Subject: Eight-channel pipetting workstation for our lease fleet

Hello,

We lease laboratory instruments to small food and water testing labs. Many still fill plates by hand, so we want a compact benchtop pipetting robot: it picks up eight tips, draws, dispenses and throws the tips away. We would take 300 a year. Units change hands often and are used by people with little training.

It has to stand under a wall shelf: at most 550 mm wide, 400 deep and 480 high in any position of its moving parts, plugs not counted. One person should be able to lift it, so 20 kg complete. Labware is loaded by hand from the front.

The tips must reach every well of at least four pieces of microplate-format labware (127.76 x 85.48 mm, wells at 9 mm), and used tips need a place of their own. Loaded tip racks stand 70 mm high. We start with 200 µL tips, 52 mm long with a 5.4 mm mouth, but the pump must have the capacity for 1000 µL tips later. Filling a 96-well plate with 100 µL a well, from one trough with one set of tips, may take four minutes. Each channel should be within 2% at 100 µL and 5% at 10 µL.

If a hand is caught, no axis may press harder than 140 N, the ISO/TS 15066 limit. A stop button must be in reach from the front. After a power cut the tips must not sink, and the user must be able to lift them out of a plate without tools.

It runs from our standard 24 V, 7.5 A adapter and is operated from a tablet over USB-C. A 200 mL trough will be knocked over some day; that must not kill it. Our workshop should renew whatever wears in the pump within half an hour.

Parts and assembly should stay below 4,000 euros a unit.

Regards,
Fleet purchasing

---

**What the job asks**

The liquid weighs almost nothing: eight times 1 mL is 8 g. The real load is pushing eight tips onto their nozzles. I estimate up to 65 N for the row, so the vertical axis gets 76 N in running and must stall below 140 N, its own weight included. That force acts wherever a rack stands, so the frame has to hold it at full reach.

**An arm from the wall**

A gantry carried at both ends would be stiffer, but its front rail would stand where hands load the labware. A deck that moves under a fixed head would slosh open troughs. I choose a flat deck, an upright wall behind it and one arm that travels along the wall, with the head on the arm's left side.

The deck has six nests in three columns, 141 apart, and two rows, 100 apart. The tip row travels from x = -210 to 90, which covers every well of the left and middle columns. The right column needs no wells: a waste box covers both its nests, and its slot lies under the right end of travel. That saves about 100 mm of rail. Raised tips end 95 above the deck, clear of the racks and of the 75.5 mm waste box.

**Holding 124 N at the end of an arm**

At the front end of travel the tips are 232 in front of the wall's face and about 265 from the rails behind it. A 124 N stall gives 33 N m. Two 12 mm profile rails, 100 apart, take it as about 330 N each, shared by two blocks rated at 2.84 kN. The outer ends of the blocks span 96.7, so 300 of travel just fits 400 mm rails.

The rails sit on a 10 mm aluminium plate with a rib at each end. The arm reaches them by lugs through two slots in the wall's cover, which leaves less open than one arm-high gap.

The arm's core is a 12 x 88 beam. The tips hang 77.5 to its left, so a stall twists it with 9.6 N m. At the root a window for the Y motor splits the beam into two legs, 69 apart and 49 long: 139 N sideways on each, 3.4 N m at its ends, about 9 MPa in the narrower leg, where the rail's seat thins it. The upward push itself adds about 3. 6061-T6 yields at 240 or more, so strength is not the issue; stiffness is. I estimate that the frame opens by half a millimetre at the front rack, so each nozzle carries an O-ring that seals over ±0.9 of seating depth.

**Three ways to move**

X and Y use GT2 belts on 20-tooth pulleys, 40 mm a turn. The X motor's 0.42 N m over a 6.37 mm radius is 66 N; I count on 30 N at 250 mm/s, enough to accelerate roughly 5 kg at 3 m/s² with as much again for friction. The Y motor lies across an arm only 37 wide inside. A 34 mm motor with an 11 mm shaft would not fit, so it is a flat 23 mm one with 0.17 N m, good for 13 N.

Z is different because of the power cut. A belt would need a brake, and an 8 mm lead would run back. A Tr8 x 2 screw climbs at about 5° and holds by friction. A hand wheel on the motor's rear shaft, flush in the head's top, winds the tips up 2 mm a turn. The price is speed: 40 mm/s. One column of a plate takes four strokes of 85, or 8.5 s, plus about 1.5 s of other moves; twelve columns take two minutes.

The Z driver's shunts limit it to 0.4 A, or 0.086 N m. Well greased, the screw may be 0.46 efficient: 2π x 0.086 x 0.46 / 0.002 = 124 N. With about 13 N of weight that is 137, just under 140, though a still slicker screw would push harder; 0.51 A would reach 172. At an efficiency of 0.35 the motor stalls at 95 N; two thirds of that in running, plus the weight, leaves 76 N for the tips' 65, which has to be tried. The frame is still sized for the roughly 300 N of full current at that efficiency, in case the limit fails; well greased it would be 405, or about 40 MPa in the beam's narrower leg.

**The pump**

Syringes in the wall would need eight tubes across three moving axes, and liquid lines to flush between customers. Pistons in the head, with air between piston and liquid, avoid both. One motor drives all eight through a common plate.

At 9 mm pitch a 6 mm piston with a 1.5 mm O-ring needs a seat of 8.5, which leaves 0.5 between seats; a 7 mm piston with that cord would need 9.5. A 5 mm piston would need 51 of stroke for 1000 µL. So it is 6 mm and 36 of stroke: 28.3 mm² x 36 = 1018 µL. The screw's 2.5 lead gives 0.35 µL a full step, 3.5% of 10 µL, so the driver microsteps.

A separate ejector motor would cost money and weight. Instead the plate travels 10 further down and pushes two sprung columns with a stripper. A 0.9 step in the stripper frees the outer four tips first. Tips sit 7 deep and are pushed 9 or 8.1.

The stripper can catch a finger too. At its full 0.8 A the pump's motor could press it down with 158 N (2π x 0.18 x 0.35 / 0.0025), before seals and springs take their share, and with more when well greased, as its thread is steeper than Z's and may be 0.6 efficient. So its driver is limited to 0.4 A, or 0.09 N m, which gives about 2π x 0.09 x 0.6 / 0.0025 = 136 N. Ejecting has to be tried at that current.

**Made without moulds**

At 300 a year and 4,000 euros I don't want tooling. Structural parts are 6061, milled and mostly anodised; both seats of a rail pair are cut in one set-up, so the rails are parallel without adjustment. Covers are 5052 sheet, laser cut, folded, welded where a seam would show, and powder coated. Pistons are stainless steel, turned and ground. The waste box is laser-cut acrylic, bonded. Motors, rails, belts, switches and seals are catalogue parts.

**Wires across the slides**

If the Z and P motors and switches were wired to the wall, the arm would carry 14 cores for them. A small board on the head with its own drivers needs five: motor supply, logic supply, ground and a serial pair. With Y's seven, the X ribbon has twelve cores. Ribbons roll in loops between clips.

The controller stands in the wall with its lower edge 12 above the deck. The stop button sits high on the wall's right side. Its two contacts open a relay and a transistor in series, and each alone cuts all motors; the logic stays alive. Inlet, fuse, switch, USB and two module sockets are at the rear.

**Assembly and service**

Base, wall plate, ribs and X axis come first, then the wall's hood from above, then the arm, built on the bench and screwed on from behind. Head plate, pipette, boards and covers follow, and the deck comes last. For new piston seals, four screws free the head's cover and four more the cylinder block, which comes off downward with nozzles and guide rods. The seals lie under a plate with another four screws. X, Y and Z are not disturbed.

**Check against the brief**

The model that follows doesn't have the guard asked for below, which holds up its release.

- Size: met. 481 of 550 wide with stop button and head at the left end, 359 of 400 deep with the head forward and the rear sockets, 430 of 480 high. The tablet stands beside it and is not counted.
- Mass: about 18 kg with labware and tablet, an estimate; to be weighed.
- Labware: met, four reachable positions plus waste.
- 1000 µL: capacity met at 1018 µL. The rest is missing: larger tips need other nozzles and another stripper, and tips longer than about 71 mm would hit the waste lid.
- Plate in four minutes: met by calculation, a little over two with tip handling.
- Accuracy: to be tested by weighing, every channel.
- 140 N: met by calculation on X with 66 N and Y with 27 N, to be tested; not shown on Z and the pump. With well-greased screws it is 137 N on Z and 136 N on the pump and its stripper, too close when both depend on the screw's friction. Both have to be measured before release, and the current lowered if they can pass 140. Whether 0.4 A is enough to pick up and eject the tips has to be tried; if not, these axes need a force sensor.
- Guard: missed. Tips are pointed and the deck is open, so hands stay out during a run. Untrained users won't always do so: the deck needs a clear guard with a switch that cuts the motors when it is opened. How it clears the head at both ends of travel, and how it opens for loading under the shelf, has to be worked out. It has to fit the outside size and the 2 kg that are left.
- Stop button in reach: met, 305 behind the front edge and 284 above the bench.
- Power cut: the wheel lifts the tips without tools, though 80 mm takes 40 turns. That they don't sink is to be tested with a well-greased screw, since at 0.5 efficiency it would run back; if they do, Z needs a finer lead or a brake.
- Adapter and USB-C: both sockets are fitted. The adapter's lead needs the inlet's two-pin plug, which comes in the box for the workshop to solder on, if the buyer agrees, who is still to be asked; current with two modules at full load to be tested.
- Spill: to be tested. Liquid may creep under the wall's cover, which needs a seal to the base that isn't in the model yet.
- Seals in half an hour: to be timed. The pump's nut and ball bushes wear too, and the bushes are glued in; how to change them in that time has to be worked out.
- Cost: not costed; parts and assembly have to be priced before release. No moulds, open-loop steppers and the shared pump and ejector motor serve it.

Weak spots that stay open: the steppers have no encoders, so lost steps show only at a stall or at homing, and each run has to end with a homing that reports them; the wall's slots are open to dust and need brush strips; and the frame's flex uses up part of the tips' sealing range, so it has to be measured at the front rack.

design.py (build123d, millimetres) builds the pieces and their assembly, and ends with product, the parts list, where each made piece names the folder of its shop programs. Its other words: bodies: what moves as one, the first standing still; joins: how the copies of a body hold; joints: a tree, each at 0 in the pose drawn; holds_by: the pair that keeps a setting, or hand, or load; stops: copies that meet at the end of a range; couples: gears, screws, belts and cables; followers: pushed along until they touch; springs: their two ends; cables: drawn only; order: each copy with the way it comes from, and how far; show: about six seconds of the product at work; comes_out: pulls right out; beside: lies by the product; pushed: stays until it is moved on; yearly: how many are made in a year; spec: the ratings, loads, sizes and flows of such a product; drives: what moves each axis; tools: tool points with their payload; unit: two parts of one bought reducer or screw; tolerances: datums, sizes and fits that matter, by piece. Part 1 of 4:

FILE: design.py
"""Compact eight-channel pipetting workstation: arm (X), head (Y), pipette (Z), pistons (P) and tip ejector."""

import math
from functools import cache

from build123d import *


# ---------------------------------------------------------------- standard sizes
PITCH = {3: 0.5, 4: 0.7, 5: 0.8, 6: 1.0}  # ISO metric coarse
CLEAR = {3: 3.4, 4: 4.5, 5: 5.5}
CAP_HEAD = {3: 5.5, 4: 7, 5: 8.5}  # ISO 4762
SINK_D = {3: 6, 4: 7.5, 5: 9}  # counterbores for them
KEY = {3: 2.5, 4: 3, 5: 4}
FLAT_HEAD = 2.24  # ISO 10642: head across / d
DRILL_POINT = 140
TIGHT, SLIP = -0.02, 0.02  # reamed holes for dowels, rods and bushes
DOWEL_SLOT = 1.5  # the second dowel of each pair lies in a slot, so that their pitch is free
LEAD_IN = 0.3
SBS_L, SBS_W, SBS_R = 127.76, 85.48, 3.2  # ANSI/SLAS 1 microplate footprint
WELL_PITCH, WELL_COLUMNS, CHANNELS = 9, 12, 8  # ANSI/SLAS 4
NEMA17, NEMA17_HOLES, NEMA14, NEMA14_HOLES, PILOT_D, PILOT_H, SHAFT_D = 42.3, 31, 35.2, 26, 22, 2, 5
# miniature profile rails: width, height, hole pitch, floor under the screw head; block: height, gap, width, length, steel length, holes, thread depth
RAIL12 = dict(w=12, h=8, pitch=25, floor=3.5, top=13, gap=3, wide=27, long=34.7, steel=21.7, holes=(15, 20), deep=3.5)
RAIL9 = dict(w=9, h=6.5, pitch=20, floor=3, top=10, gap=2, wide=20, long=39.9, steel=29.9, holes=(16, 15), deep=3)
SEAT_PLAY, SHOULDER = 0.1, 1
BELT_PITCH, TEETH, BELT_BACK, BELT_LAND, TOOTH_H, GROOVE_W, GROOVE_H = 2, 20, 0.38, 0.25, 0.7, 1.3, 0.75  # GT2
PITCH_R = TEETH * BELT_PITCH / (2 * math.pi)
SWITCH_L, SWITCH_W, SWITCH_H, SWITCH_EAR, SWITCH_HOLES = 24.5, 6.3, 10.8, 3, 19  # slotted optical switch
BUMPER_D, BUMPER_H, STOP_PIN_H, BUMPER_STUD, OVERRUN = 8, 8, 15, 5, 1
STOP_REACH = OVERRUN + BUMPER_D / 2  # from a slide at the end of its range to the axis of its stop pin
SHEET, BEND_R, PCB = 1.5, 1.5, 1.6
RIBBON_T, RIBBON_W, X_RIBBON_W = 1.1, 6.5, 15.5  # high-flex ribbon cable at 1.27 pitch: up to five cores, and twelve across X
WIRE_D, THIN_D = 2.2, 1.2  # single wires of 1 and 0.14 mm2
MODULE_D, LEAD_D, SIGNAL_D = 3.4, 3, 2  # bundles of loose wires: 4 x 0.34, 4 x 0.14 and 3 x 0.08 mm2
CLIP_T, CLIP_W = 0.8, 6
CLIP_MID = CLIP_T + RIBBON_W / 2  # from a clip's seat to the middle of a ribbon that stands on edge

# ---------------------------------------------------------------- axes and the datums of the links
X_RANGE, Y_RANGE, Z_RANGE, P_RANGE = (-300, 0), (-150, 10), (-99, 1), (-10, 36)
Z_LEAD, P_LEAD = 2, 2.5
ARM_X, ARM_Z, TIP_X, TIP_Y, BLOCK_Z = 150, 276, 90, -82, 194
FOOT_H = 18
BASE = Location((0, 0, FOOT_H))  # underside of the base, below the middle of the wall's face
WALL = Location((0, 0, ARM_Z))  # the wall's face, at the arm's mid height
ARM = Location((ARM_X, 0, ARM_Z))  # middle of the arm's lugs
HEAD = Location((TIP_X, TIP_Y, ARM_Z))  # middle of the tip row
PIPETTE = Location((TIP_X, TIP_Y, BLOCK_Z))  # underside of the cylinder block

# ---------------------------------------------------------------- base and deck
WIDTH, BASE_FRONT, BASE_T, BASE_R = 450, 280, 10, 30
DECK_D, DECK_T, DECK_R = 250, 4, 4
HOOD_PLAY = 2.5  # between the wall's welded hood and all that it is lowered over
DECK_Z = FOOT_H + BASE_T
FOOT_D, FOOT_SOLE, FOOT_STUD = 34, 31, 6
FEET = [(x, y) for x in (-187, 187) for y in (-257, 22)]
COLUMNS, ROWS = (-141, 0, 141), (-94, -194)
NESTS = [(x, y) for x in COLUMNS for y in ROWS]
NEST_L, NEST_W, NEST_R, NEST_CHAMFER = 128.3, 86, 3, 0.6
RELIEF_R, RELIEF_INSET = 3.2, 2.2  # at the nests' corners
KEY_X, KEY_L, KEY_W, KEY_PLAY = -20, 20, 5, 0.5  # the waste box goes in one way only
SPRING_BAND, SPRING_ARM, SPRING_T, SPRING_PRESS, SPRING_RAMP = 9.5, 16, 1.6, 0.7, 1.5  # 2 N a leaf
SPRING_TIP = SBS_L - NEST_L - SPRING_PRESS
NEST_CORNERS = [(x + NEST_L / 2, y + NEST_W / 2) for x, y in NESTS]
NEST_SCREWS = [(x + SPRING_BAND / 2, y + SPRING_BAND / 2) for x, y in NEST_CORNERS]
DECK_SCREWS = [(x, y) for x in (-70.5, 70.5) for y in (-20, -205)]
DECK_DOWELS = [(-100, -20), (40, -20)]
POST_SINK, M5_SINK, M4_SINK, M3_SINK, MOTOR_SINK, BLOCK_SINK, Y_SINK = 5.8, 5.2, 4.2, 3.2, 3.5, 3, 2.5  # depths of counterbores

# ---------------------------------------------------------------- wall
WALL_T, WALL_TOP, WALL_R, PANEL_T, WALL_CHAMFER = 50, 63, 30, 4, 3.5
WALL_FOOT = DECK_Z - ARM_Z
RIM_T, RIM_FOOT, RIM_FLANGE, RIM_RELIEF, RIM_HOLE = 2, WALL_FOOT - BASE_T + 1, 18, 2, 6
RIM_BACK = WALL_T - SHEET
WALL_SLOTS, WALL_SLOT_L, WALL_SLOT_R = ((-7, 20), (-49, -34)), 326, 5
PLATE_T, PLATE_INSET = 10, RIM_T + HOOD_PLAY
PLATE_BACK = RIM_BACK - RIM_T
PLATE_Y = PLATE_BACK - PLATE_T
RIB_X, RIB_T, RIB_FRONT, RIB_TOP = 214, 10, PANEL_T + HOOD_PLAY, -6
WALL_SCREWS = [(x, PLATE_Y + 4.3) for x in (-160, 45, 105, 165)]
WALL_DOWELS = [(x, PLATE_Y + PLATE_T / 2) for x in (70, 200)]
RIB_FOOT_Y = 14
RIB_SCREW_Z = (-225, -145, -64, -14)
COVER_SCREWS = [(x, z) for x in (-RIB_X, RIB_X) for z in (-200, -100, 0)] + [(x, WALL_TOP - 11) for x in (-125, 0, 125)]
BOARD_WINDOW, SOCKET_WINDOW = (-136, 34, WALL_FOOT - 10, -140), (56, 190, -226, -158)  # x0, x1, z0, z1
CONTROLLER_L, CONTROLLER_W, CONTROLLER_AT, BOARD_LIFT = 140, 66, (-60, -199), 6
POST_W, POST_T, POST_BACK = 10, 8, 15  # the controller's two posts
CONTROLLER_Y = POST_BACK + BOARD_LIFT
CONTROLLER_HOLES = [(x, y) for x in (-65, 65) for y in (-28, 28)]
CONTROLLER_SCREWS = [(CONTROLLER_AT[0] - x, CONTROLLER_AT[1] + y) for x, y in CONTROLLER_HOLES]
POST_FEET = [(x, POST_BACK - POST_T / 2) for x, _ in CONTROLLER_SCREWS[::2]]
CONTROLLER_PLUGS = {"x motor": (48, 33), "y motor": (24, 33), "y switch": (6, 33), "head": (-14, 33), "x switch": (-42, 33),
                    "usb": (-70, 15), "stop": (-70, 1), "power": (-70, -13), "module 1": (-22, -33), "module 2": (-44, -33)}  # mouths, on the board's edge
# rear panel: x, z, hole
INLET, FUSE, USB = (172, -208, 16.2), (172, -176, 12.2), (72, -177, 12.2)
MODULE_SOCKETS = [(72, -208, 12.2), (98, -208, 12.2)]
ROCKER, ROCKER_CUT = (136, -208), (19.2, 13)
STOP, STOP_DEEP, STOP_TAGS = (WALL_T / 2, 8, 16.2), 19, 7  # y, z and hole, high in the wall's right side, where a hand finds it from the front
STOP_WINDOW = (178, 204, -3, 20)  # the wires are pushed onto the button's tags through it
VENTS = dict(count=12, pitch=9, long=50, wide=3)
SHELF_X, SHELF_Z, SHELF_FRONT, SHELF_LIP, SHELF_UP, SHELF_ROOF = (-130, 190), -150, 12.5, 12, 41, 18
SHELF_SCREWS = [(x, SHELF_Z + SHELF_UP / 2) for x in (-115, 0, 160)]
SHELF_WINDOW = (-94, -36, 20.5, 28.5)  # over the controller's plugs
LOOM_Y, LOOM_Z, LOOM_CLIP_X, RIB_CLIP_Z = 31.5, -157, 45, (-22, -57, -92, -127)  # the stop's wires and the X switch's lead run down the right rib and under the shelf
LEAD_Z, LEAD_CLIP_X = -12, (137, 188)  # the X switch's lead, between the rails

# ---------------------------------------------------------------- X axis
X_RAIL_Z, X_RAIL_L, X_SEAT = (36, -64), 400, 1
X_CARRIAGE_BACK, X_CARRIAGE_T, X_CARRIAGE_W, X_CARRIAGE_Z = PLATE_Y + X_SEAT - RAIL12["top"], 8, 100, (-80, 50)
X_CARRIAGE_Y = X_CARRIAGE_BACK - X_CARRIAGE_T
X_BLOCKS = [(x, z) for z in X_RAIL_Z for x in (-31, 31)]
X_BELT_Y, X_BELT_Z, X_BELT_W, X_MOTOR_X, X_IDLER_X = 26, -90, 9, -172, 188
X_MOTOR_Z, X_MOTOR_L, X_BRACKET_T, X_BRACKET_EARS, X_BRACKET_BACK = -106, 40, 8, 28, PLATE_BACK - 0.5
X_MOTOR_WINDOW = (X_MOTOR_X - 24, X_MOTOR_X + 24, X_MOTOR_Z - X_MOTOR_L - 4, X_BELT_Z + 14)  # the drive comes out to the rear
X_MOTOR_RELIEF, X_RELIEF_DEEP = (X_MOTOR_X - 26, X_MOTOR_X + 26, WALL_FOOT - 10, X_BELT_Z), 2  # in the panel's inside, open below
X_BELT_WINDOW = (ARM_X - 15, X_IDLER_X + 12, X_BELT_Z - 5, X_BELT_Z + 14)  # reaches the clamp and the idler
X_CLAMP_X, X_CLAMP_L, X_CLAMP_T, X_CLAMP_TOP, X_CLAMP_SCREWS = 4, 24, 7.5, 12, [(-7, 8.5), (7, 8.5)]
X_PULLEY_W, IDLER_PLAY, TENSION = 12, 0.1, 2
SHIM_D, SHIM_T = 7, 0.2  # one on each side of an idler bears on the inner ring of its 5 x 10 bearing, so that flanges and outer rings run free
IDLER_TOP, IDLER_BLOCK = X_BELT_Z - X_PULLEY_W / 2 - SHIM_T, (22, 17, 12)
IDLER_SCREWS = [(X_IDLER_X + x, IDLER_TOP - IDLER_BLOCK[2] / 2) for x in (-7, 7)]
X_BUMPER_Z, X_FLAG = -30, (-35, sum(WALL_SLOTS[0]) / 2)  # flag and switch are changed through the wall's upper slot
X_CARRIAGE_NOTCH = (40, 60, -6, 20)  # room for the stop button's wires
LOOP_Y, X_CLIP_X, SHELF_CLIP_X, CLIP_EAR = 24, 25, 20, 8  # the X ribbon's middle, its moving and fixed clips, and the width of the ears that they sit on
HANGER_X, HANGER_W, HANGER_T, HANGER_FOOT, HANGER_HEAD = 11, 16, 2, -115, (-14, -78, -62)  # its head: left edge, bottom, top
HANGER_SCREWS, HANGER_CLIP_Z = [(-9, -74), (-9, -66)], -70
HANGER_Y, RISE_Y = X_CARRIAGE_Y - HANGER_T, X_CARRIAGE_Y - CLIP_MID
ARM_PLUG, ARM_PLUG_SIZE, ARM_PLUG_EAR = (22, -8), (14, 9, 12), (-11, 6)  # where its halves part; width, depth and length of a half; the socket's screw
FLAG_L, FLAG_FOOT, FLAG_BLADE, FLAG_T, FLAG_HOLES = 14, 10, 14.5, 1, [(-3.5, 6.5), (3.5, 6.5)]

# ---------------------------------------------------------------- arm, about its datum
ARM_LEFT, ARM_RIGHT, ARM_H, ARM_START, ARM_END, NOSE_L, NOSE_R = -15, 25, 95, -3, -276, 10, 9
ARM_SLOT_Z, ARM_SLOT_H, ARM_SLOT_END, ARM_SLOT_R = 36, 12, -244, 3
FORK_AT, FORK_T, FORK_SLOT = (-8.5, -27.5), 2, 3.3
ROOT_Y, ROOT_X, INNER_H = (-13, ARM_START), (-12, 22.5), 88  # root and beam stand 2 clear of the cover's top and bottom
LUG_W, ROOT_LUGS = 22, ((-5, 12), (-INNER_H / 2, -36))
ROOT_SCREWS = [(x, z) for x in (-6.5, 6.5) for z in (1, -40)]
ROOT_DOWELS = [(0, 7.5), (0, -40)]
ROOT_WINDOW, ROOT_CLIP = (-3, 20, ROOT_LUGS[0][1], 27), (4, PANEL_T / 2)  # the clip holds the ribbons down on the upper lug, under the edge of the wall's slot
BEAM_T, BEAM_BACK, BEAM_FORK = 12, ARM_RIGHT - SHEET, (-62, -22.5, 27.5)
BEAM_X, BEAM_END, BAY_DEEP = BEAM_BACK - BEAM_T, ARM_END + NOSE_L + 1, 5
BEAM_SCREWS = [(BEAM_X + 5.8, z) for z in (-37.5, 37.5)]
BEAM_DOWELS = [(BEAM_X + 7.5, z) for z in (30.5, -29)]
LIP_W, SIDE_GAP = 16, 0.5  # the cover's two lips lie on the beam's back, and the side sheet between them
LIP_SCREWS = [(y, z) for y in (-40, -140, -240) for z in (-38, 38)]
SIDE_SCREWS = [(-40, -26), (-140, 26), (-240, -26)]

# ---------------------------------------------------------------- Y axis
Y_RAIL_Z, Y_RAIL_L, Y_SEAT, Y_BLOCK_Y = (33.5, -33.5), 201, 0.5, -70
Y_RAIL_Y = Y_BLOCK_Y + sum(Y_RANGE) / 2
Y_CARRIAGE_BACK, Y_CARRIAGE_T, Y_CARRIAGE_Y, Y_BRIDGE, Y_JAW = BEAM_X + Y_SEAT - RAIL9["top"], 5, (-96, -42), -70, 22
Y_CARRIAGE_X, Y_CARRIAGE_H = Y_CARRIAGE_BACK - Y_CARRIAGE_T, 90
Y_BELT_X, Y_BELT_W, Y_MOTOR_Y, Y_IDLER_Y, Y_PULLEY_W = -6.9, 6, -37, -257, 8.4
Y_MOTOR_X, Y_MOTOR_L, Y_BRACKET_T, Y_BRACKET_FOOT = -0.5, 23, 2, 3.5
Y_BRACKET_SCREWS = [(-8.5, -9), (-8.5, 9)]
Y_CLAMP_Y, Y_CLAMP_L, Y_CLAMP_T, Y_CLAMP_H, Y_CLAMP_SCREWS, Y_SHELF_T = -83, 24, 7.5, 9.5, (-7, 7), 3
Y_FLAG, Y_CLIP, BUS_CLIP, BUS_Y = (-83, -13), (-151, -4.5), (-85, 18), -78  # the head's ribbon: fixed end, moving end, and where it leaves the arm
GUIDE_Y, GUIDE_Z, GUIDE_H, GUIDE_T, GUIDE_SCREWS = (-251, -98), (-7, 20.5), 8, 0.5, [(-135, 6), (-105, 6)]
Y_BUMPER_Z = -30  # beyond the rail's ends, where the carriage's edges meet them
Y_BUMPERS = [(edge + end + s * STOP_REACH, Y_BUMPER_Z) for edge, end, s in zip(Y_CARRIAGE_Y, Y_RANGE, (-1, 1))]
HEAD_LUGS, HEAD_LUG_H, HEAD_LUG_HOLES, HEAD_DOWEL_Y = ((-74, -66), (-58, Y_CARRIAGE_Y[1])), 10, (-70, -46.5), -54

# ---------------------------------------------------------------- head, about its datum
HEAD_LEFT, HEAD_STEP, HEAD_D, HEAD_TOP, HEAD_NOTCH, HEAD_HEM, HEAD_FOOT, HEAD_SWEEP = -19, 43.5, 134, 154, 50, -98, -126, 26
HEAD_PLATE_X, HEAD_PLATE_T, HEAD_PLATE_W, HEAD_PLATE_Z = 36.5, 6, 129, (-124, 146)
HEAD_PLATE_BACK = HEAD_PLATE_X + HEAD_PLATE_T
HEAD_BOARD_L, HEAD_BOARD_W, HEAD_BOARD_AT, COVER_POST = 86, 80, (-18, 102), 25
HEAD_BOARD_HOLES = [(x, y) for x in (-38, 38) for y in (-35, 35)]
HEAD_PLUGS = {"z motor": (43, 24), "p motor": (43, 11.5), "p switch": (43, 0), "z switch": (43, -10.5), "bus": (43, -22.5)}
HEAD_POSTS = [(HEAD_BOARD_AT[0] + x, HEAD_BOARD_AT[1] + y) for x, y in HEAD_BOARD_HOLES]
HEAD_RIGHT = HEAD_PLATE_BACK + BOARD_LIFT + PCB + COVER_POST + SHEET
HEAD_WINDOW, HEAD_CLIP_Z = (31, 49, 72, 136), 54
HEAD_LUG_SCREWS = [(y - TIP_Y, z) for z in (ARM_SLOT_Z, -ARM_SLOT_Z) for y in HEAD_LUG_HOLES]
HEAD_DOWELS = [(HEAD_DOWEL_Y - TIP_Y, z) for z in (ARM_SLOT_Z, -ARM_SLOT_Z)]
LUG_SINK_D, LUG_SINK = 8, 2.4
HEAD_LUG_T = ARM_X + Y_CARRIAGE_X - TIP_X - HEAD_PLATE_BACK

# ---------------------------------------------------------------- Z axis
DROP = BLOCK_Z - ARM_Z  # the pipette's datum, seen from the head's
Z_RAIL_L, Z_SEAT, Z_BLOCKS = 180, 0.5, (88, 128)
Z_RAIL_Z = DROP + (sum(Z_BLOCKS) + sum(Z_RANGE)) / 2
Z_SCREW, Z_SCREW_D, Z_SCREW_L, Z_MOTOR_Z, Z_MOTOR_L, Z_BRACKET_T = (15, -43), 8, 128, 108, 34, 10
Z_BRACKET_SCREWS = [(Z_SCREW[1] + y, Z_MOTOR_Z - Z_BRACKET_T / 2) for y in (-8, 8)]
Z_CARRIAGE_BACK, Z_CARRIAGE_T = HEAD_PLATE_X + Z_SEAT - RAIL12["top"], 6
Z_CARRIAGE_X = Z_CARRIAGE_BACK - Z_CARRIAGE_T
Z_CARRIAGE_Z, Z_CARRIAGE_REAR, Z_CARRIAGE_WAIST = (15, 154), 50.5, -37
Z_SHOULDER_W, Z_SHOULDER_Z = 5, (72, 144)
Z_FLAG = (Z_CARRIAGE_REAR + 1.5, 146)
NUT_HOLES, NUT_FLANGE = 8, 3.5
WHEEL_D, WHEEL_H, WHEEL_HUB_D, WHEEL_HUB_H, WHEEL_PLAY, REAR_SHAFT_L = 30, 10, 14, 6, 2.5, 11  # the hand wheel on the motor's rear shaft
DIMPLE_D, DIMPLE_DEEP, DIMPLE_AT = 8, 1, 9.5

# ---------------------------------------------------------------- pipette, about its datum
CHANNEL_Y = [WELL_PITCH * (k - (CHANNELS - 1) / 2) for k in range(CHANNELS)]
BLOCK_LEFT, BLOCK_L, BLOCK_H, BORE_D, BORE_FLOOR = -8, 90, 58, 6.4, 7
PISTON_D, PISTON_END, PISTON_NECK, PISTON_HEAD, PISTON_HEAD_H = 6, 18.5, 3.5, 5.5, 2  # 36 of stroke displace 1018 microlitres
PISTON_POCKET, PISTON_SPRING_D, PISTON_SPRING_L, PISTON_SPRING_FREE, PISTON_SPRING_COILS = 6, 5.4, 4.6, 7, 3  # 8 N, three times a seal's drag
# over all tolerances a piston's O-ring is squeezed 11 to 21% and fills 76% of its seat at most; the seat's cone wedges it under the plate, so that it can't shuttle
SEAL_CORD, SEAL_D, SEAL_DEEP, SEAL_CONE, SEAL_PLATE_T = 1.5, 8.5, 1, 60, 3
NOZZLE_SEAL_CORD, NOZZLE_SEAL_D, NOZZLE_SEAL_DEEP = 1.2, 7.4, 0.95
NOZZLE_THREAD, NOZZLE_STUD, NOZZLE_RELIEF, NOZZLE_COLLAR, NOZZLE_COLLAR_H, NOZZLE_BORE = 5, 7, (4, 1.6), 8.5, 7, 1.9
NOZZLE_FLATS, NOZZLE_FLATS_FROM = 6, 2.5
TIP_Z, TIP_MOUTH, TIP_TAPER, TIP_SEAT, TIP_PLAY = -15, 5.4, 1 / 15, 6, 0.06  # for tips of 200 microlitres; the nozzles and stripper for larger tips, which fit the same block, are left out
NOZZLE_SHANK, NOZZLE_END = 5.6, (4.2, TIP_Z - TIP_SEAT - 1)
NOZZLE_TAPER = ((NOZZLE_SHANK, TIP_Z + (NOZZLE_SHANK - TIP_MOUTH + TIP_PLAY) / TIP_TAPER), (TIP_MOUTH - TIP_PLAY - TIP_SEAT * TIP_TAPER, TIP_Z - TIP_SEAT))
TIP_SEAL_BORE, TIP_SEAL_CORD, TIP_SEAL_Z, TIP_GROOVE_W = 3.5, 1, TIP_Z - 3.5, 1.3  # squeezed 17%, and 14 to 20% in a tip that sits 0.9 lower or higher
DRIVE_X, ROD_Y, ROD_D, ROD_Z, COLUMN_Y = 10, 21, 5, (39, 159), 33
BLOCK_SCREWS = [(y, z) for y in (-40.5, 40.5) for z in (22, 42)]
LEDGE_H = 4
SEAL_SCREWS = [(0, -40.5), (0, 40.5), (8, -11), (8, 11)]
PISTON_PLATE_X, PISTON_PLATE_L, PISTON_PLATE_Z, PISTON_PLATE_T, KEEPER_T = (-11, 17), 74, 76, 10, 2
PISTON_PLATE_TOP = PISTON_PLATE_Z + PISTON_PLATE_T
KEEPER_SCREWS = [(-7, y) for y in (-27, 0, 27)]
BUSH_D, BUSH_L = 10, 15
P_SCREW_D, P_SCREW_L, P_MOTOR_L, TOP_PLATE_T = 6.35, 90, 34, 8
TOP_PLATE_TOP = Z_CARRIAGE_Z[1] + TOP_PLATE_T
Z_BUMPER_Y = (-50.5, -23.5)  # the top plate lands on the first and rises against the second
Z_BUMPERS = [(y, DROP + face + end + s * STOP_REACH) for y, face, end, s in zip(Z_BUMPER_Y, (Z_CARRIAGE_Z[1], TOP_PLATE_TOP), Z_RANGE, (-1, 1))]
TOP_SCREWS = [(Z_CARRIAGE_X + Z_CARRIAGE_T / 2, y) for y in (-28.5, 30)]
P_FLAG, P_SWITCH_Z = (DRIVE_X, 37.5), PISTON_PLATE_TOP + P_RANGE[1] + 11.5
VANE_W, VANE_ROOT, VANE_WINDOW = 8, 5, (-4, 16, 5.4)
P_BUMPER = [(-31.5, PISTON_PLATE_TOP + P_RANGE[1] + OVERRUN + BUMPER_D / 2)]
COLUMN_D, COLUMN_HEAD, COLUMN_NECK, SPRING_SEAT, SPRING_D, SPRING_WIRE, SPRING_FREE, SPRING_COILS = ROD_D - 0.05, 7, 55, 30, 6.8, 0.6, 33, 14
STRIPPER_T, STRIPPER_X, STRIPPER_L, STRIPPER_STEP = 7, (-5, 15.5), 77, 0.9
STRIPPER_Z = -NOZZLE_COLLAR_H - STRIPPER_T  # its underside; at the end of the stroke even its step stands 1.1 below the nozzles' ends
TIP_L, TIP_COLLAR, TIP_COLLAR_H = 52, 7, 10
Z_CLIP_X, Z_EAR, Z_POST_Z, CLIP_POST = -4, (10, 56), 90, 12

# ---------------------------------------------------------------- labware, waste box and tablet
RACK_H, RACK_STEP, PLATE_H, PLATE_SKIRT, TROUGH_H, TROUGH_SKIRT, TROUGH_L = 60, 52, 26, 19, 33, 24, 102
WASTE_L, WASTE_W, WASTE_H, WASTE_Y, WASTE_T, LID_T = 135, 204, 75.5, -135, 3, 6
WASTE_CUT, WASTE_GAP, WASTE_PLAY = (28.5, 38), 2, 0.4
DROP_SLOT = (-61.5, -26, 184)
LID_KEY = (-25, 15)
WASTE = Location((COLUMNS[2], WASTE_Y, DECK_Z + DECK_T))
BIN_L, BIN_W, BIN_H = WASTE_L - WASTE_T - WASTE_PLAY, WASTE_W - 2 * (WASTE_T + WASTE_PLAY), WASTE_H - LID_T - WASTE_GAP
TABLET_W, TABLET_H, TABLET_T, TABLET_LEAN, TABLET_AT, BEZEL, KEYBOARD_D, KEYBOARD_T = 208, 143, 7, 28, (400, -77), 8, 146, 4

# ================================================================ features
WAYS = {"+x": (1, 0, 0), "-x": (-1, 0, 0), "+y": (0, 1, 0), "-y": (0, -1, 0), "+z": (0, 0, 1), "-z": (0, 0, -1)}


def frame(at, up, along=None):
    """A place whose z points up and whose x points along."""
    return Plane(at, x_dir=WAYS[along or ("+y" if up[1] == "x" else "+x")], z_dir=WAYS[up]).location


def on(way, level, spots):
    """Places on the face that looks that way; a spot gives the two other coordinates."""
    k = "xyz".index(way[1])
    return [frame((*spot[:k], level, *spot[k:]), way) for spot in spots]


def grid(middle, across, along):
    return [(middle[0] + a * across / 2, middle[1] + b * along / 2) for a in (-1, 1) for b in (-1, 1)]


def row(middle, pitch, count):
    return [middle + pitch * (k - (count - 1) / 2) for k in range(count)]


def rail_holes(rail, middle, length):
    return row(middle, rail["pitch"], int((length - 10) // rail["pitch"]) + 1)


@cache
def turned(*profile):
    """A solid of revolution about z through points (diameter, z)."""
    with BuildPart() as solid:
        with BuildSketch(Plane.XZ):
            with BuildLine():
                Polyline([(d / 2, z) for d, z in profile], close=True)
            make_face()
        revolve(axis=Axis.Z)
    return solid.part


def point(d):
    return d / 2 / math.tan(math.radians(DRILL_POINT / 2))


def through(d, length):
    return turned((0, 0), (d, 0), (d, -length), (0, -length))


def tapped(d, deep):
    core, floor = d - PITCH[d], deep + 1.6 * PITCH[d]
    return turned((0, 0), (d, 0), (d, -deep), (core, -deep), (core, -floor), (0, -floor - point(core)))


def reamed(d, deep, blind=True):
    core, mouth = round(d - 0.2, 1), [(0, 0), (d + 2 * LEAD_IN, 0), (d, -LEAD_IN), (d, -deep)]
    return turned(*mouth, (core, -deep), (core, -deep - 0.6), (0, -deep - 0.6 - point(core))) if blind else turned(*mouth, (0, -deep))


def jig_reamed(d, deep):
    return turned((0, 0), (d + 2 * LEAD_IN, 0), (d, -LEAD_IN), (d, -deep), (0, -deep - point(d)))


def counterbored(d, sink, length, wide=None):
    wide = wide or SINK_D[d]
    return turned((0, 0), (wide, 0), (wide, -sink), (CLEAR[d], -sink), (CLEAR[d], -length), (0, -length))


def countersunk(d, length):
    return turned((0, 0), (FLAT_HEAD * d, 0), (CLEAR[d], (CLEAR[d] - FLAT_HEAD * d) / 2), (CLEAR[d], -length), (0, -length))


def holes(tool, places):
    with Locations(*places):
        add(tool, mode=Mode.SUBTRACT)


def dowel_seats(d, deep, places, blind=True):
    """A reamed hole for the first dowel of a pair, and a slot that points at it for the second."""
    first, second = places
    holes(reamed(d + SLIP, deep, blind), [first])
    with BuildSketch(Plane(second.position, x_dir=second.position - first.position, z_dir=Plane(second).z_dir)) as slot:
        SlotCenterToCenter(DOWEL_SLOT, d + SLIP)
    extrude(slot.sketch, amount=-deep, mode=Mode.SUBTRACT)


def patch(u0, u1, v0, v1, radius=0, mode=Mode.ADD):
    """A rectangle between its edges, in the sketch at hand."""
    with Locations(((u0 + u1) / 2, (v0 + v1) / 2)):
        if radius:
            RectangleRounded(abs(u1 - u0), abs(v1 - v0), radius, mode=mode)
        else:
            Rectangle(abs(u1 - u0), abs(v1 - v0), mode=mode)


def slab(x0, x1, y0, y1, z0, z1, mode=Mode.ADD):
    with Locations(((x0 + x1) / 2, (y0 + y1) / 2, (z0 + z1) / 2)):
        Box(abs(x1 - x0), abs(y1 - y0), abs(z1 - z0), mode=mode)


def corners(sketch, *spots):
    return [min(sketch.vertices(), key=lambda v: math.dist((v.X, v.Y), spot)) for spot in spots]


def upright(y):
    """The sketch plane (x, z) at y; it extrudes toward the front."""
    return Plane.XZ.offset(-y)


def wall_outline(inset, foot):
    with BuildSketch() as outline:
        patch(inset - WIDTH / 2, WIDTH / 2 - inset, foot, WALL_TOP - inset)
        fillet(outline.vertices().group_by(Axis.Y)[-1], WALL_R - inset)
    return outline.sketch


def bent(path, t, radius):
    """The section of a strip whose outside follows the path; it turns left at each corner."""
    ways = [(Vector(b) - Vector(a)).normalized() for a, b in zip(path, path[1:])]
    sides = [Vector(-w.Y, w.X) * t for w in ways]
    inside = [Vector(p) + a + (b if a != b else Vector()) for p, a, b in zip(path, sides[:1] + sides, sides + sides[-1:])]
    with BuildSketch() as section:
        Polygon(*path, *[(p.X, p.Y) for p in inside[::-1]], align=None)
        fillet(corners(section, *path[1:-1]), radius + t)
        fillet(corners(section, *[(p.X, p.Y) for p in inside[1:-1]]), radius)
    return section.sketch


def spots_of(place, points, way):
    """Where points of a placed part lie, as spots on a face that looks that way."""
    k = "xyz".index(way[1])
    return [tuple(round(c, 3) for n, c in enumerate((place * Pos(*p)).position) if n != k) for p in points]


# ---------------------------------------------------------------- places of the small parts, each about its link's datum
EARS = [(-SWITCH_HOLES / 2, 0), (SWITCH_HOLES / 2, 0)]
X_SWITCH_AT = frame((ARM_X + X_FLAG[0], PLATE_Y, X_FLAG[1]), "-y", "+z")
Y_SWITCH_AT = frame((BEAM_X + BAY_DEEP, Y_FLAG[0] + Y_RANGE[1], Y_FLAG[1]), "-x", "+z")
Z_SWITCH_AT = frame((HEAD_PLATE_X, Z_FLAG[0], DROP + Z_FLAG[1] + Z_RANGE[1]), "-x", "+y")
P_SWITCH_AT = frame((Z_CARRIAGE_X, P_FLAG[1], P_SWITCH_Z), "-x", "+y")
X_FLAG_AT = frame((X_FLAG[0], X_CARRIAGE_Y, X_FLAG[1]), "-y", "+x")
Y_FLAG_AT = frame((Y_CARRIAGE_X, *Y_FLAG), "-x", "+y")
Z_FLAG_AT = frame((Z_CARRIAGE_X, *Z_FLAG), "-x", "-z")
P_FLAG_AT = frame((*P_FLAG, PISTON_PLATE_TOP + FLAG_T), "-z", "+x")
X_EYE, ROOT_EYE = (X_RIBBON_W, RIBBON_T), (RIBBON_W, 3 * RIBBON_T)  # the clips' eyes, wide and high: a stack of ribbons lies flat or stands on edge
LEAD_EYE, LOOM_EYE = (SIGNAL_D, SIGNAL_D), (2 * THIN_D + SIGNAL_D, 2 * THIN_D)
POST_EYE, Z_EYE = (RIBBON_W, 2 * RIBBON_T), (2 * RIBBON_T, RIBBON_W)
HEAD_EYE, Y_EYE = (RIBBON_W, RIBBON_T), (RIBBON_T, RIBBON_W)
SHELF_CLIP_AT = frame((SHELF_CLIP_X, LOOP_Y, SHELF_Z), "+z", "-x")
X_CLIP_AT = frame((X_CLIP_X, LOOP_Y, HANGER_FOOT), "-z", "+x")
HANGER_CLIP_AT = frame((HANGER_X, HANGER_Y, HANGER_CLIP_Z), "-y", "+z")
ROOT_CLIP_AT = frame((*ROOT_CLIP, ROOT_LUGS[0][1]), "+z", "+y")
LEAD_CLIPS_AT = [frame((x, PLATE_Y, LEAD_Z), "-y", "-x") for x in LEAD_CLIP_X]
RIB_CLIPS_AT = [frame((RIB_X - RIB_T / 2, LOOM_Y, z), "-x", "-z") for z in RIB_CLIP_Z]
LOOM_CLIP_AT = frame((LOOM_CLIP_X, PLATE_Y, LOOM_Z), "-y", "-x")
ARM_PLUG_AT = frame((ARM_PLUG[0], X_CARRIAGE_Y, ARM_PLUG[1]), "-y", "-x")
Y_CLIP_AT = frame((BEAM_X - GUIDE_T, *Y_CLIP), "-x", "-y")
BUS_CLIP_AT = frame((Y_CARRIAGE_BACK, *BUS_CLIP), "+x", "-y")
HEAD_CLIP_AT = frame((HEAD_PLATE_BACK, BUS_Y - TIP_Y, HEAD_CLIP_Z), "+x", "-z")
Z_CLIP_AT = frame((Z_CLIP_X, Z_EAR[1], TOP_PLATE_TOP - TOP_PLATE_T / 2), "+y", "+z")
Z_POST_AT = frame((HEAD_PLATE_X - CLIP_POST, Z_EAR[1] + CLIP_MID, Z_POST_Z), "-x", "-z")


def clip_hole(eye):
    return (0, eye[0] / 2 + CLIP_T + 3.5)


X_RAIL_SCREWS = [(x, z) for z in X_RAIL_Z for x in rail_holes(RAIL12, 0, X_RAIL_L)]
Y_RAIL_SCREWS = [(y, z) for z in Y_RAIL_Z for y in rail_holes(RAIL9, Y_RAIL_Y, Y_RAIL_L)]
Z_RAIL_SCREWS = [(0, z) for z in rail_holes(RAIL12, Z_RAIL_Z, Z_RAIL_L)]
X_BLOCK_SCREWS = [spot for block in X_BLOCKS for spot in grid(block, *RAIL12["holes"])]
Y_BLOCK_SCREWS = [spot for z in Y_RAIL_Z for spot in grid((Y_BLOCK_Y, z), *RAIL9["holes"])]
Z_BLOCK_SCREWS = [spot for z in Z_BLOCKS for spot in grid((0, z), *RAIL12["holes"][::-1])]
X_MOTOR_SCREWS = grid((X_MOTOR_X, X_BELT_Y), NEMA17_HOLES, NEMA17_HOLES)
Y_MOTOR_SCREWS = grid((Y_MOTOR_Y, 0), NEMA17_HOLES, NEMA17_HOLES)
Z_MOTOR_SCREWS = grid(Z_SCREW, NEMA17_HOLES, NEMA17_HOLES)
P_MOTOR_SCREWS = grid((DRIVE_X, 0), NEMA14_HOLES, NEMA14_HOLES)
X_BRACKET_SCREWS = [(X_MOTOR_X + x, X_MOTOR_Z + X_BRACKET_T / 2) for x in (-X_BRACKET_EARS, X_BRACKET_EARS)]
RIB_SCREWS = [(x, z) for x in (-RIB_X, RIB_X) for z in RIB_SCREW_Z]
RIB_FEET = [(-RIB_X, RIB_FOOT_Y), (RIB_X, RIB_FOOT_Y)]
X_CLAMP_SPOTS = [(X_CLAMP_X + x, X_BELT_Z + z) for x, z in X_CLAMP_SCREWS]
Y_CLAMP_Z = BELT_LAND - PITCH_R
Y_CLAMP_SPOTS = [(Y_CLAMP_Y + y, Y_CLAMP_Z + Y_CLAMP_H / 2) for y in Y_CLAMP_SCREWS]
Z_NUT_SCREWS = [(Z_SCREW[0] + x, Z_SCREW[1]) for x in (-NUT_HOLES, NUT_HOLES)]
P_NUT_SCREWS = [(DRIVE_X, -NUT_HOLES), (DRIVE_X, NUT_HOLES)]
CHANNEL_SPOTS = [(0, y) for y in CHANNEL_Y]
ROD_SPOTS = [(DRIVE_X, -ROD_Y), (DRIVE_X, ROD_Y)]
COLUMN_SPOTS = [(DRIVE_X, -COLUMN_Y), (DRIVE_X, COLUMN_Y)]
SHELF_CLIP_SCREW = spots_of(SHELF_CLIP_AT, [clip_hole(X_EYE)], "+z")
X_CLIP_SCREW = spots_of(X_CLIP_AT, [clip_hole(X_EYE)], "-z")
HANGER_CLIP_SCREW = spots_of(HANGER_CLIP_AT, [clip_hole(X_EYE)], "-y")
ROOT_CLIP_SCREW = spots_of(ROOT_CLIP_AT, [clip_hole(ROOT_EYE)], "+z")
LEAD_CLIP_SCREWS = [spot for place in LEAD_CLIPS_AT for spot in spots_of(place, [clip_hole(LEAD_EYE)], "-y")]
RIB_CLIP_SCREWS = [spot for place in RIB_CLIPS_AT for spot in spots_of(place, [clip_hole(LOOM_EYE)], "-x")]
LOOM_CLIP_SCREW = spots_of(LOOM_CLIP_AT, [clip_hole(LOOM_EYE)], "-y")
ARM_SOCKET_SCREW = spots_of(ARM_PLUG_AT, [ARM_PLUG_EAR], "-y")
Y_CLIP_SCREW = spots_of(Y_CLIP_AT, [clip_hole(Y_EYE)], "-x")
BUS_CLIP_SCREW = spots_of(BUS_CLIP_AT, [clip_hole(Y_EYE)], "+x")
HEAD_CLIP_SCREW = spots_of(HEAD_CLIP_AT, [clip_hole(HEAD_EYE)], "+x")
Z_CLIP_SCREW = spots_of(Z_CLIP_AT, [clip_hole(Z_EYE)], "+y")
Z_POST_SCREW = spots_of(Z_POST_AT, [clip_hole(POST_EYE)], "-x")
BELT_OUT = PITCH_R + BELT_BACK
X_JAW_Y = X_BELT_Y - PITCH_R + BELT_LAND
X_CLAMP_STEP = X_CARRIAGE_BACK - X_JAW_Y


# ================================================================ made pieces: base and wall
def make_base_plate():
    waist = WIDTH / 2 - RIM_T - HOOD_PLAY  # the wall's rim comes down over the sides
    with BuildPart() as plate:
        with BuildSketch() as plan:
            patch(-WIDTH / 2, WIDTH / 2, -BASE_FRONT, PLATE_BACK - 0.3)
            fillet(plan.vertices().group_by(Axis.Y)[0], BASE_R)
            for side in (-1, 1):
                patch(side * waist, side * (waist + 20), PANEL_T - 4.5, WALL_T + 10, 4.2, Mode.SUBTRACT)
            fillet(plan.vertices().group_by(Axis.Y)[-1], RIM_T)
        extrude(amount=BASE_T)
        holes(tapped(5, FOOT_STUD + 1.3), on("-z", 0, FEET))
        holes(counterbored(5, M5_SINK, BASE_T), on("-z", 0, WALL_SCREWS + RIB_FEET))
        holes(counterbored(4, POST_SINK, BASE_T), on("-z", 0, POST_FEET))
        holes(reamed(4 + TIGHT, 6), on("+z", BASE_T, DECK_DOWELS))
        dowel_seats(4, 5, on("+z", BASE_T, WALL_DOWELS))
        holes(tapped(3, 7), on("+z", BASE_T, NEST_SCREWS + DECK_SCREWS))
    return plate.part


def nest_outline():
    """A nest for an ANSI/SLAS 1 footprint, relieved for corners of any radius, with the bay for its spring at the rear right."""
    x, y, reach = NEST_L / 2, NEST_W / 2, SPRING_ARM + 6
    with BuildSketch() as nest:
        Rectangle(NEST_L, NEST_W)
        with GridLocations(NEST_L - 2 * RELIEF_INSET, NEST_W - 2 * RELIEF_INSET, 2, 2):
            Circle(RELIEF_R)
        patch(x - reach, x + SPRING_BAND, y - reach, y + SPRING_BAND, NEST_R)
    return nest.sketch


def make_deck_plate():
    """Comes off upward for cleaning."""
    with BuildPart() as deck:
        with BuildSketch() as plan:
            patch(-WIDTH / 2, WIDTH / 2, -DECK_D, -HOOD_PLAY)
            fillet(plan.vertices().group_by(Axis.Y)[0], DECK_R)
            fillet(corners(plan, (-WIDTH / 2, 0), (WIDTH / 2, 0)), 1)
            with Locations(*NESTS):
                add(nest_outline(), mode=Mode.SUBTRACT)
            for y in ROWS:  # notches for the keys of the waste bin's feet, and a slot for the key of its lid
                with Locations((COLUMNS[2] + KEY_X, y + NEST_W / 2)):
                    RectangleRounded(KEY_L + 4 * KEY_PLAY, 2 * (KEY_W + KEY_PLAY), NEST_R + 0.2, mode=Mode.SUBTRACT)
            with Locations((COLUMNS[2] + sum(LID_KEY) / 2, WASTE_Y + (WASTE_W - WASTE_T) / 2)):
                RectangleRounded(LID_KEY[1] - LID_KEY[0] + 3 * KEY_PLAY, WASTE_T + 2 * KEY_PLAY, 1.6, mode=Mode.SUBTRACT)
        extrude(amount=DECK_T)
        chamfer([e for w in deck.faces().sort_by(Axis.Z)[-1].inner_wires() for e in w.edges()], NEST_CHAMFER)
        holes(countersunk(3, DECK_T), on("+z", DECK_T, DECK_SCREWS))
        dowel_seats(4, DECK_T, on("+z", DECK_T, DECK_DOWELS), False)
    return deck.part


def make_nest_spring():
    """Two leaves push the labware into the nest's front left corner."""
    root, nose = SPRING_BAND - 0.2, 2.2
    with BuildPart() as spring:
        with BuildSketch():
            patch(0.2, root, 0.2, root, NEST_R)
            patch(-SPRING_ARM, NEST_R, 2, 2 + SPRING_T)
            with Locations((-SPRING_ARM, SPRING_TIP + nose)):
                Circle(nose)
        extrude(amount=DECK_T)
        with BuildSketch(Plane.YZ.offset(-SPRING_ARM)):  # lead-in
            Polygon((SPRING_TIP - 1, DECK_T - SPRING_RAMP - 1), (SPRING_TIP + SPRING_RAMP, DECK_T), (SPRING_TIP - 1, DECK_T), align=None)
        extrude(amount=nose, both=True, mode=Mode.SUBTRACT)
        mirror(about=Plane((0, 0, 0), z_dir=(1, -1, 0)))
        holes(countersunk(3, DECK_T), on("+z", DECK_T, [(SPRING_BAND / 2, SPRING_BAND / 2)]))
    return spring.part


def make_wall_plate():
    """Carries the X rails."""
    with BuildPart() as plate:
        with BuildSketch(upright(PLATE_BACK)):
            add(wall_outline(PLATE_INSET, WALL_FOOT))
            for window in (BOARD_WINDOW, SOCKET_WINDOW):
                patch(*window, 8, Mode.SUBTRACT)
            for window in (X_MOTOR_WINDOW, X_BELT_WINDOW, STOP_WINDOW):
                patch(*window, 4.2, Mode.SUBTRACT)
            with Locations(*IDLER_SCREWS):
                SlotCenterToCenter(2 * TENSION, CLEAR[4], mode=Mode.SUBTRACT)
        extrude(amount=PLATE_T)
        with BuildSketch(upright(PLATE_Y + X_SEAT)):  # rail seats
            with Locations(*[(0, z) for z in X_RAIL_Z]):
                SlotCenterToCenter(X_RAIL_L + 1, RAIL12["w"] + SEAT_PLAY)
        extrude(amount=X_SEAT, mode=Mode.SUBTRACT)
        with BuildSketch(upright(PLATE_BACK)):  # recesses for the heads of the tensioner's screws and the ears of the motor's bracket
            with Locations((X_IDLER_X, IDLER_SCREWS[0][1])):
                SlotCenterToCenter(IDLER_SCREWS[1][0] - IDLER_SCREWS[0][0] + 2 * TENSION, 8.4)
            with Locations((X_MOTOR_X, X_BRACKET_SCREWS[0][1])):
                SlotCenterToCenter(2 * X_BRACKET_EARS + X_BRACKET_T, X_BRACKET_T + 0.4)
        extrude(amount=M5_SINK, mode=Mode.SUBTRACT)
        holes(tapped(3, 5.5), on("-y", PLATE_Y + X_SEAT, X_RAIL_SCREWS))
        holes(tapped(3, 7), on("-y", PLATE_Y, SHELF_SCREWS + LEAD_CLIP_SCREWS + LOOM_CLIP_SCREW + spots_of(X_SWITCH_AT, EARS, "-y")))
        holes(tapped(3, 5.5), on("+y", PLATE_BACK, COVER_SCREWS))
        holes(counterbored(5, M5_SINK, PLATE_T), on("+y", PLATE_BACK, RIB_SCREWS))
        holes(through(3, PLATE_T), on("+y", PLATE_BACK, X_BRACKET_SCREWS))
        holes(through(9, PLATE_T), on("+y", PLATE_BACK, [(ARM_X + x, z) for x, z in ROOT_SCREWS]))  # ways to the arm's screws
        holes(tapped(5, 13), on("-z", WALL_FOOT, WALL_SCREWS))
        holes(jig_reamed(4 + TIGHT, 5.5), on("-z", WALL_FOOT, WALL_DOWELS))
    return plate.part


def make_wall_rib():
    """Stiffens an end of the wall plate and carries the X bumper."""
    with BuildPart() as rib:
        slab(-RIB_T / 2, RIB_T / 2, RIB_FRONT, PLATE_Y, WALL_FOOT, RIB_TOP)
        holes(tapped(5, 13), on("+y", PLATE_Y, [(0, z) for z in RIB_SCREW_Z]))
        holes(tapped(5, 13), on("-z", WALL_FOOT, [(0, RIB_FOOT_Y)]))
        holes(through(3, RIB_T), on("+x", RIB_T / 2, [(X_CARRIAGE_Y + X_CARRIAGE_T / 2, X_BUMPER_Z)] + RIB_CLIP_SCREWS))
    return rib.part


def make_wall_panel():
    with BuildPart() as panel:
        with BuildSketch(upright(PANEL_T)):
            add(wall_outline(0, WALL_FOOT))
        extrude(amount=PANEL_T)
        chamfer([e for e in panel.edges().group_by(Axis.Y)[0] if e.center().Z > WALL_FOOT + 1], WALL_CHAMFER)
        with BuildSketch(upright(PANEL_T)):
            for low, high in WALL_SLOTS:
                patch(-WALL_SLOT_L / 2, WALL_SLOT_L / 2, low, high, WALL_SLOT_R)
        extrude(amount=PANEL_T, mode=Mode.SUBTRACT)
        with BuildSketch(upright(PANEL_T)):  # passes the X motor
            patch(*X_MOTOR_RELIEF, 8)
        extrude(amount=X_RELIEF_DEEP, mode=Mode.SUBTRACT)
    return panel.part

def make_wall_rim():
    side, spring, crown = WIDTH / 2, WALL_TOP - WALL_R, WIDTH / 2 - WALL_R  # where the rolled corners begin
    start, short = RIM_BACK - 2 * RIM_T, 2 + RIM_RELIEF
    with BuildPart() as rim:
        with BuildSketch(upright(RIM_BACK)):
            add(bent([(side, RIM_FOOT), (side, WALL_TOP), (-side, WALL_TOP), (-side, RIM_FOOT)], RIM_T, WALL_R - RIM_T))
        extrude(amount=RIM_BACK - PANEL_T)
        slab(-WIDTH, WIDTH, start, WALL_T, RIM_FOOT, spring - 2, Mode.SUBTRACT)
        slab(2 - crown, crown - 2, start, WALL_T, spring, WALL_TOP, Mode.SUBTRACT)
        slab(-WIDTH, WIDTH, start - 2, WALL_T, spring - short, spring - 2, Mode.SUBTRACT)  # bend reliefs
        for s in (-1, 1):
            slab(s * (crown - short), s * (crown - 2), start - 2, WALL_T, spring, WALL_TOP, Mode.SUBTRACT)
        with BuildSketch(Plane.XY.offset(RIM_FOOT)):  # rear flanges
            add(bent([(side, start - 1), (side, RIM_BACK), (side - RIM_FLANGE, RIM_BACK)], RIM_T, RIM_T))
            mirror(about=Plane.YZ)
        extrude(amount=spring - short - RIM_FOOT, dir=(0, 0, 1))
        with BuildSketch(Plane.YZ):
            add(bent([(RIM_BACK, WALL_TOP - RIM_FLANGE), (RIM_BACK, WALL_TOP), (start - 1, WALL_TOP)], RIM_T, RIM_T))
        extrude(amount=crown - short, both=True)
        holes(through(RIM_HOLE, RIM_T), on("+y", RIM_BACK, [(x, z) for x, z in COVER_SCREWS if x]))
        with BuildSketch(upright(RIM_BACK)):  # the middle screw centres the hood; the other holes take up what welding draws
            with Locations(*[(x, z) for x, z in COVER_SCREWS if not x]):
                SlotOverall(RIM_HOLE, 3.8, rotation=90)
        extrude(amount=RIM_T, mode=Mode.SUBTRACT)
        holes(through(STOP[2], RIM_T), on("+x", side, [STOP[:2]]))
    return rim.part


def make_rear_cover():
    with BuildPart() as cover:
        with BuildSketch(upright(WALL_T)):
            add(wall_outline(0.5, RIM_FOOT))
            for x, z, d in (INLET, FUSE, USB, *MODULE_SOCKETS):
                with Locations((x, z)):
                    Circle(d / 2, mode=Mode.SUBTRACT)
            with Locations(ROCKER):
                Rectangle(*ROCKER_CUT, mode=Mode.SUBTRACT)
            with Locations(*[(x, CONTROLLER_AT[1] + 5) for x in row(CONTROLLER_AT[0], VENTS["pitch"], VENTS["count"])]):
                SlotOverall(VENTS["long"], VENTS["wide"], rotation=90, mode=Mode.SUBTRACT)
            with Locations(*[(x, X_MOTOR_Z - X_MOTOR_L / 2) for x in row(X_MOTOR_X, VENTS["pitch"], 4)]):
                SlotOverall(X_MOTOR_L, VENTS["wide"], rotation=90, mode=Mode.SUBTRACT)
        extrude(amount=SHEET)
        holes(through(3.8, SHEET), on("+y", WALL_T, COVER_SCREWS))
    return cover.part


def make_cable_shelf():
    """A channel below the belt, as long as the travel, in which the loop of the X ribbon rolls."""
    under, top, (ear_x, ear_y) = SHELF_Z - SHEET, SHELF_Z + SHELF_UP, SHELF_CLIP_SCREW[0]
    with BuildPart() as shelf:
        with BuildSketch(Plane.YZ.offset(SHELF_X[0])):
            add(bent([(SHELF_FRONT, SHELF_Z + SHELF_LIP), (SHELF_FRONT, under), (PLATE_Y, under), (PLATE_Y, top), (PLATE_Y - SHELF_ROOF, top)], SHEET, BEND_R))
        extrude(amount=SHELF_X[1] - SHELF_X[0], dir=(1, 0, 0))
        slab(ear_x - CLIP_EAR, ear_x + CLIP_EAR, 0, SHELF_FRONT + 2 * SHEET + BEND_R, under, SHELF_Z + SHELF_LIP, Mode.SUBTRACT)  # the lip stops at the clip's ear
        slab(ear_x - CLIP_EAR / 2, ear_x + CLIP_EAR / 2, ear_y - CLIP_EAR / 2, LOOP_Y, under, SHELF_Z)
        with BuildSketch(Plane.XY.offset(under)):
            patch(*SHELF_WINDOW, 3)
        extrude(amount=SHEET, mode=Mode.SUBTRACT)
        holes(through(3.8, SHEET), on("+y", PLATE_Y, SHELF_SCREWS))
        holes(through(CLEAR[3], SHEET), on("+z", SHELF_Z, SHELF_CLIP_SCREW))
    return shelf.part


def make_controller_post():
    """Stands on the base and holds the controller with its parts toward the rear cover."""
    levels = [z for _, z in CONTROLLER_SCREWS[:2]]
    with BuildPart() as post:
        slab(-POST_W / 2, POST_W / 2, -POST_T / 2, POST_T / 2, WALL_FOOT, max(levels) + POST_W / 2)
        holes(through(3, POST_T), on("+y", POST_T / 2, [(0, z) for z in levels]))
        holes(tapped(4, 8), on("-z", WALL_FOOT, [(0, 0)]))
    return post.part


def make_x_motor_bracket():
    """Goes in from the rear with motor and pulley."""
    half, ear, seat = NEMA17 / 2 - 0.5, X_BRACKET_EARS + X_BRACKET_T / 2, PLATE_BACK - M5_SINK
    with BuildPart() as bracket:
        with BuildSketch(Plane.XY.offset(X_MOTOR_Z)) as plan:
            patch(X_MOTOR_X - half, X_MOTOR_X + half, X_BELT_Y - half, X_BRACKET_BACK, 2)
            patch(X_MOTOR_X - ear, X_MOTOR_X + ear, seat, X_BRACKET_BACK)
            fillet(corners(plan, (X_MOTOR_X - half, seat), (X_MOTOR_X + half, seat)), 3.1)
        extrude(amount=X_BRACKET_T)
        holes(reamed(PILOT_D + 0.1, X_BRACKET_T, False), on("-z", X_MOTOR_Z, [(X_MOTOR_X, X_BELT_Y)]))
        holes(counterbored(3, MOTOR_SINK, X_BRACKET_T), on("+z", X_MOTOR_Z + X_BRACKET_T, X_MOTOR_SCREWS))
        holes(through(CLEAR[3], X_BRACKET_BACK - seat), on("+y", X_BRACKET_BACK, X_BRACKET_SCREWS))
    return bracket.part


def make_x_idler_block():
    """Slides on its two screws to tighten the belt."""
    long, deep, high = IDLER_BLOCK
    with BuildPart() as block:
        slab(X_IDLER_X - long / 2, X_IDLER_X + long / 2, PLATE_Y - deep, PLATE_Y, IDLER_TOP - high, IDLER_TOP)
        holes(tapped(4, 8), on("+z", IDLER_TOP, [(X_IDLER_X, X_BELT_Y)]))
        holes(tapped(4, 8.5), on("+y", PLATE_Y, IDLER_SCREWS))
    return block.part


def make_flag():
    """Breaks the beam of a home switch."""
    with BuildPart() as flag:
        with BuildSketch(Plane.YZ):
            add(bent([(FLAG_FOOT, FLAG_T), (-FLAG_T / 2, FLAG_T), (-FLAG_T / 2, FLAG_T - FLAG_BLADE)], FLAG_T, FLAG_T))
        extrude(amount=FLAG_L / 2, both=True)
        holes(through(CLEAR[3], FLAG_T), on("+z", FLAG_T, FLAG_HOLES))
    return flag.part


def make_p_flag():
    """A vane that is dark in the switch while the pistons hold liquid, so that they home by dispensing."""
    top = PISTON_PLATE_TOP + FLAG_T - P_SWITCH_Z
    with BuildPart() as flag:
        with BuildSketch(Plane.YZ):
            add(bent([(FLAG_FOOT, FLAG_T), (-FLAG_T / 2, FLAG_T), (-FLAG_T / 2, top)], FLAG_T, FLAG_T))
        extrude(amount=FLAG_L / 2, both=True)
        for side in (-1, 1):
            slab(side * VANE_W / 2, side * FLAG_L, -FLAG_T, FLAG_T, top, FLAG_T - VANE_ROOT, Mode.SUBTRACT)
        holes(through(CLEAR[3], FLAG_T), on("+z", FLAG_T, FLAG_HOLES))
    return flag.part


# ================================================================ made pieces: arm
def make_x_carriage():
    low, high = X_CARRIAGE_Z
    tail = (X_CLAMP_X - X_CLAMP_L / 2, X_CLAMP_X + X_CLAMP_L / 2, X_BELT_Z - X_BELT_W / 2 - 1)
    with BuildPart() as carriage:
        with BuildSketch(upright(X_CARRIAGE_BACK)) as face:
            patch(-X_CARRIAGE_W / 2, X_CARRIAGE_W / 2, low, high, 4)
            patch(*tail, low + 1)
            fillet(corners(face, (tail[0], low), (tail[1], low)), 3.2)
            patch(X_FLAG[0] - 10.5, X_FLAG[0] + 10.5, X_FLAG[1] - 5.1, X_FLAG[1] + 1.5, 3.1, Mode.SUBTRACT)
            patch(*X_CARRIAGE_NOTCH, 4.2, Mode.SUBTRACT)
        extrude(amount=X_CARRIAGE_T)
        with BuildSketch(upright(X_CARRIAGE_BACK)):  # the belt's back lies here
            patch(tail[0] - 4.5, tail[1] + 4.5, tail[2] - 5, X_BELT_Z + X_BELT_W / 2 + 0.6, 3.1)
        extrude(amount=X_CARRIAGE_BACK - X_BELT_Y + BELT_OUT, mode=Mode.SUBTRACT)
        holes(counterbored(3, BLOCK_SINK, X_CARRIAGE_T), on("-y", X_CARRIAGE_Y, X_BLOCK_SCREWS))
        holes(counterbored(4, M4_SINK, X_CARRIAGE_T), on("+y", X_CARRIAGE_BACK, ROOT_SCREWS))
        dowel_seats(3, X_CARRIAGE_T, on("-y", X_CARRIAGE_Y, ROOT_DOWELS), False)
        holes(through(3, X_CARRIAGE_T), on("-y", X_CARRIAGE_Y, spots_of(X_FLAG_AT, FLAG_HOLES, "-y") + HANGER_SCREWS + HANGER_CLIP_SCREW + ARM_SOCKET_SCREW + X_CLAMP_SPOTS))
    return carriage.part


def make_ribbon_hanger():
    """Takes the X ribbon down past the belt on its front, and holds the loop's moving end under its foot."""
    left, right, rear = HANGER_X - HANGER_W / 2, HANGER_X + HANGER_W / 2, LOOP_Y + HANGER_W / 2
    (edge, low, high), (ear_x, ear_y) = HANGER_HEAD, X_CLIP_SCREW[0]
    with BuildPart() as hanger:
        with BuildSketch(Plane.YZ.offset(left)):
            add(bent([(HANGER_Y, high), (HANGER_Y, HANGER_FOOT), (rear, HANGER_FOOT)], HANGER_T, HANGER_T))
        extrude(amount=HANGER_W, dir=(1, 0, 0))
        slab(edge, left, HANGER_Y, X_CARRIAGE_Y, low, high)
        with BuildSketch(Plane.XY.offset(HANGER_FOOT)):
            patch(right, ear_x, HANGER_Y + 3 * HANGER_T, rear)
            patch(ear_x - CLIP_EAR / 2, ear_x + CLIP_EAR / 2, ear_y - CLIP_EAR / 2, rear, 2)
        extrude(amount=HANGER_T)
        holes(through(CLEAR[3], HANGER_T), on("-y", HANGER_Y, HANGER_SCREWS + HANGER_CLIP_SCREW) + on("-z", HANGER_FOOT, X_CLIP_SCREW))
    return hanger.part
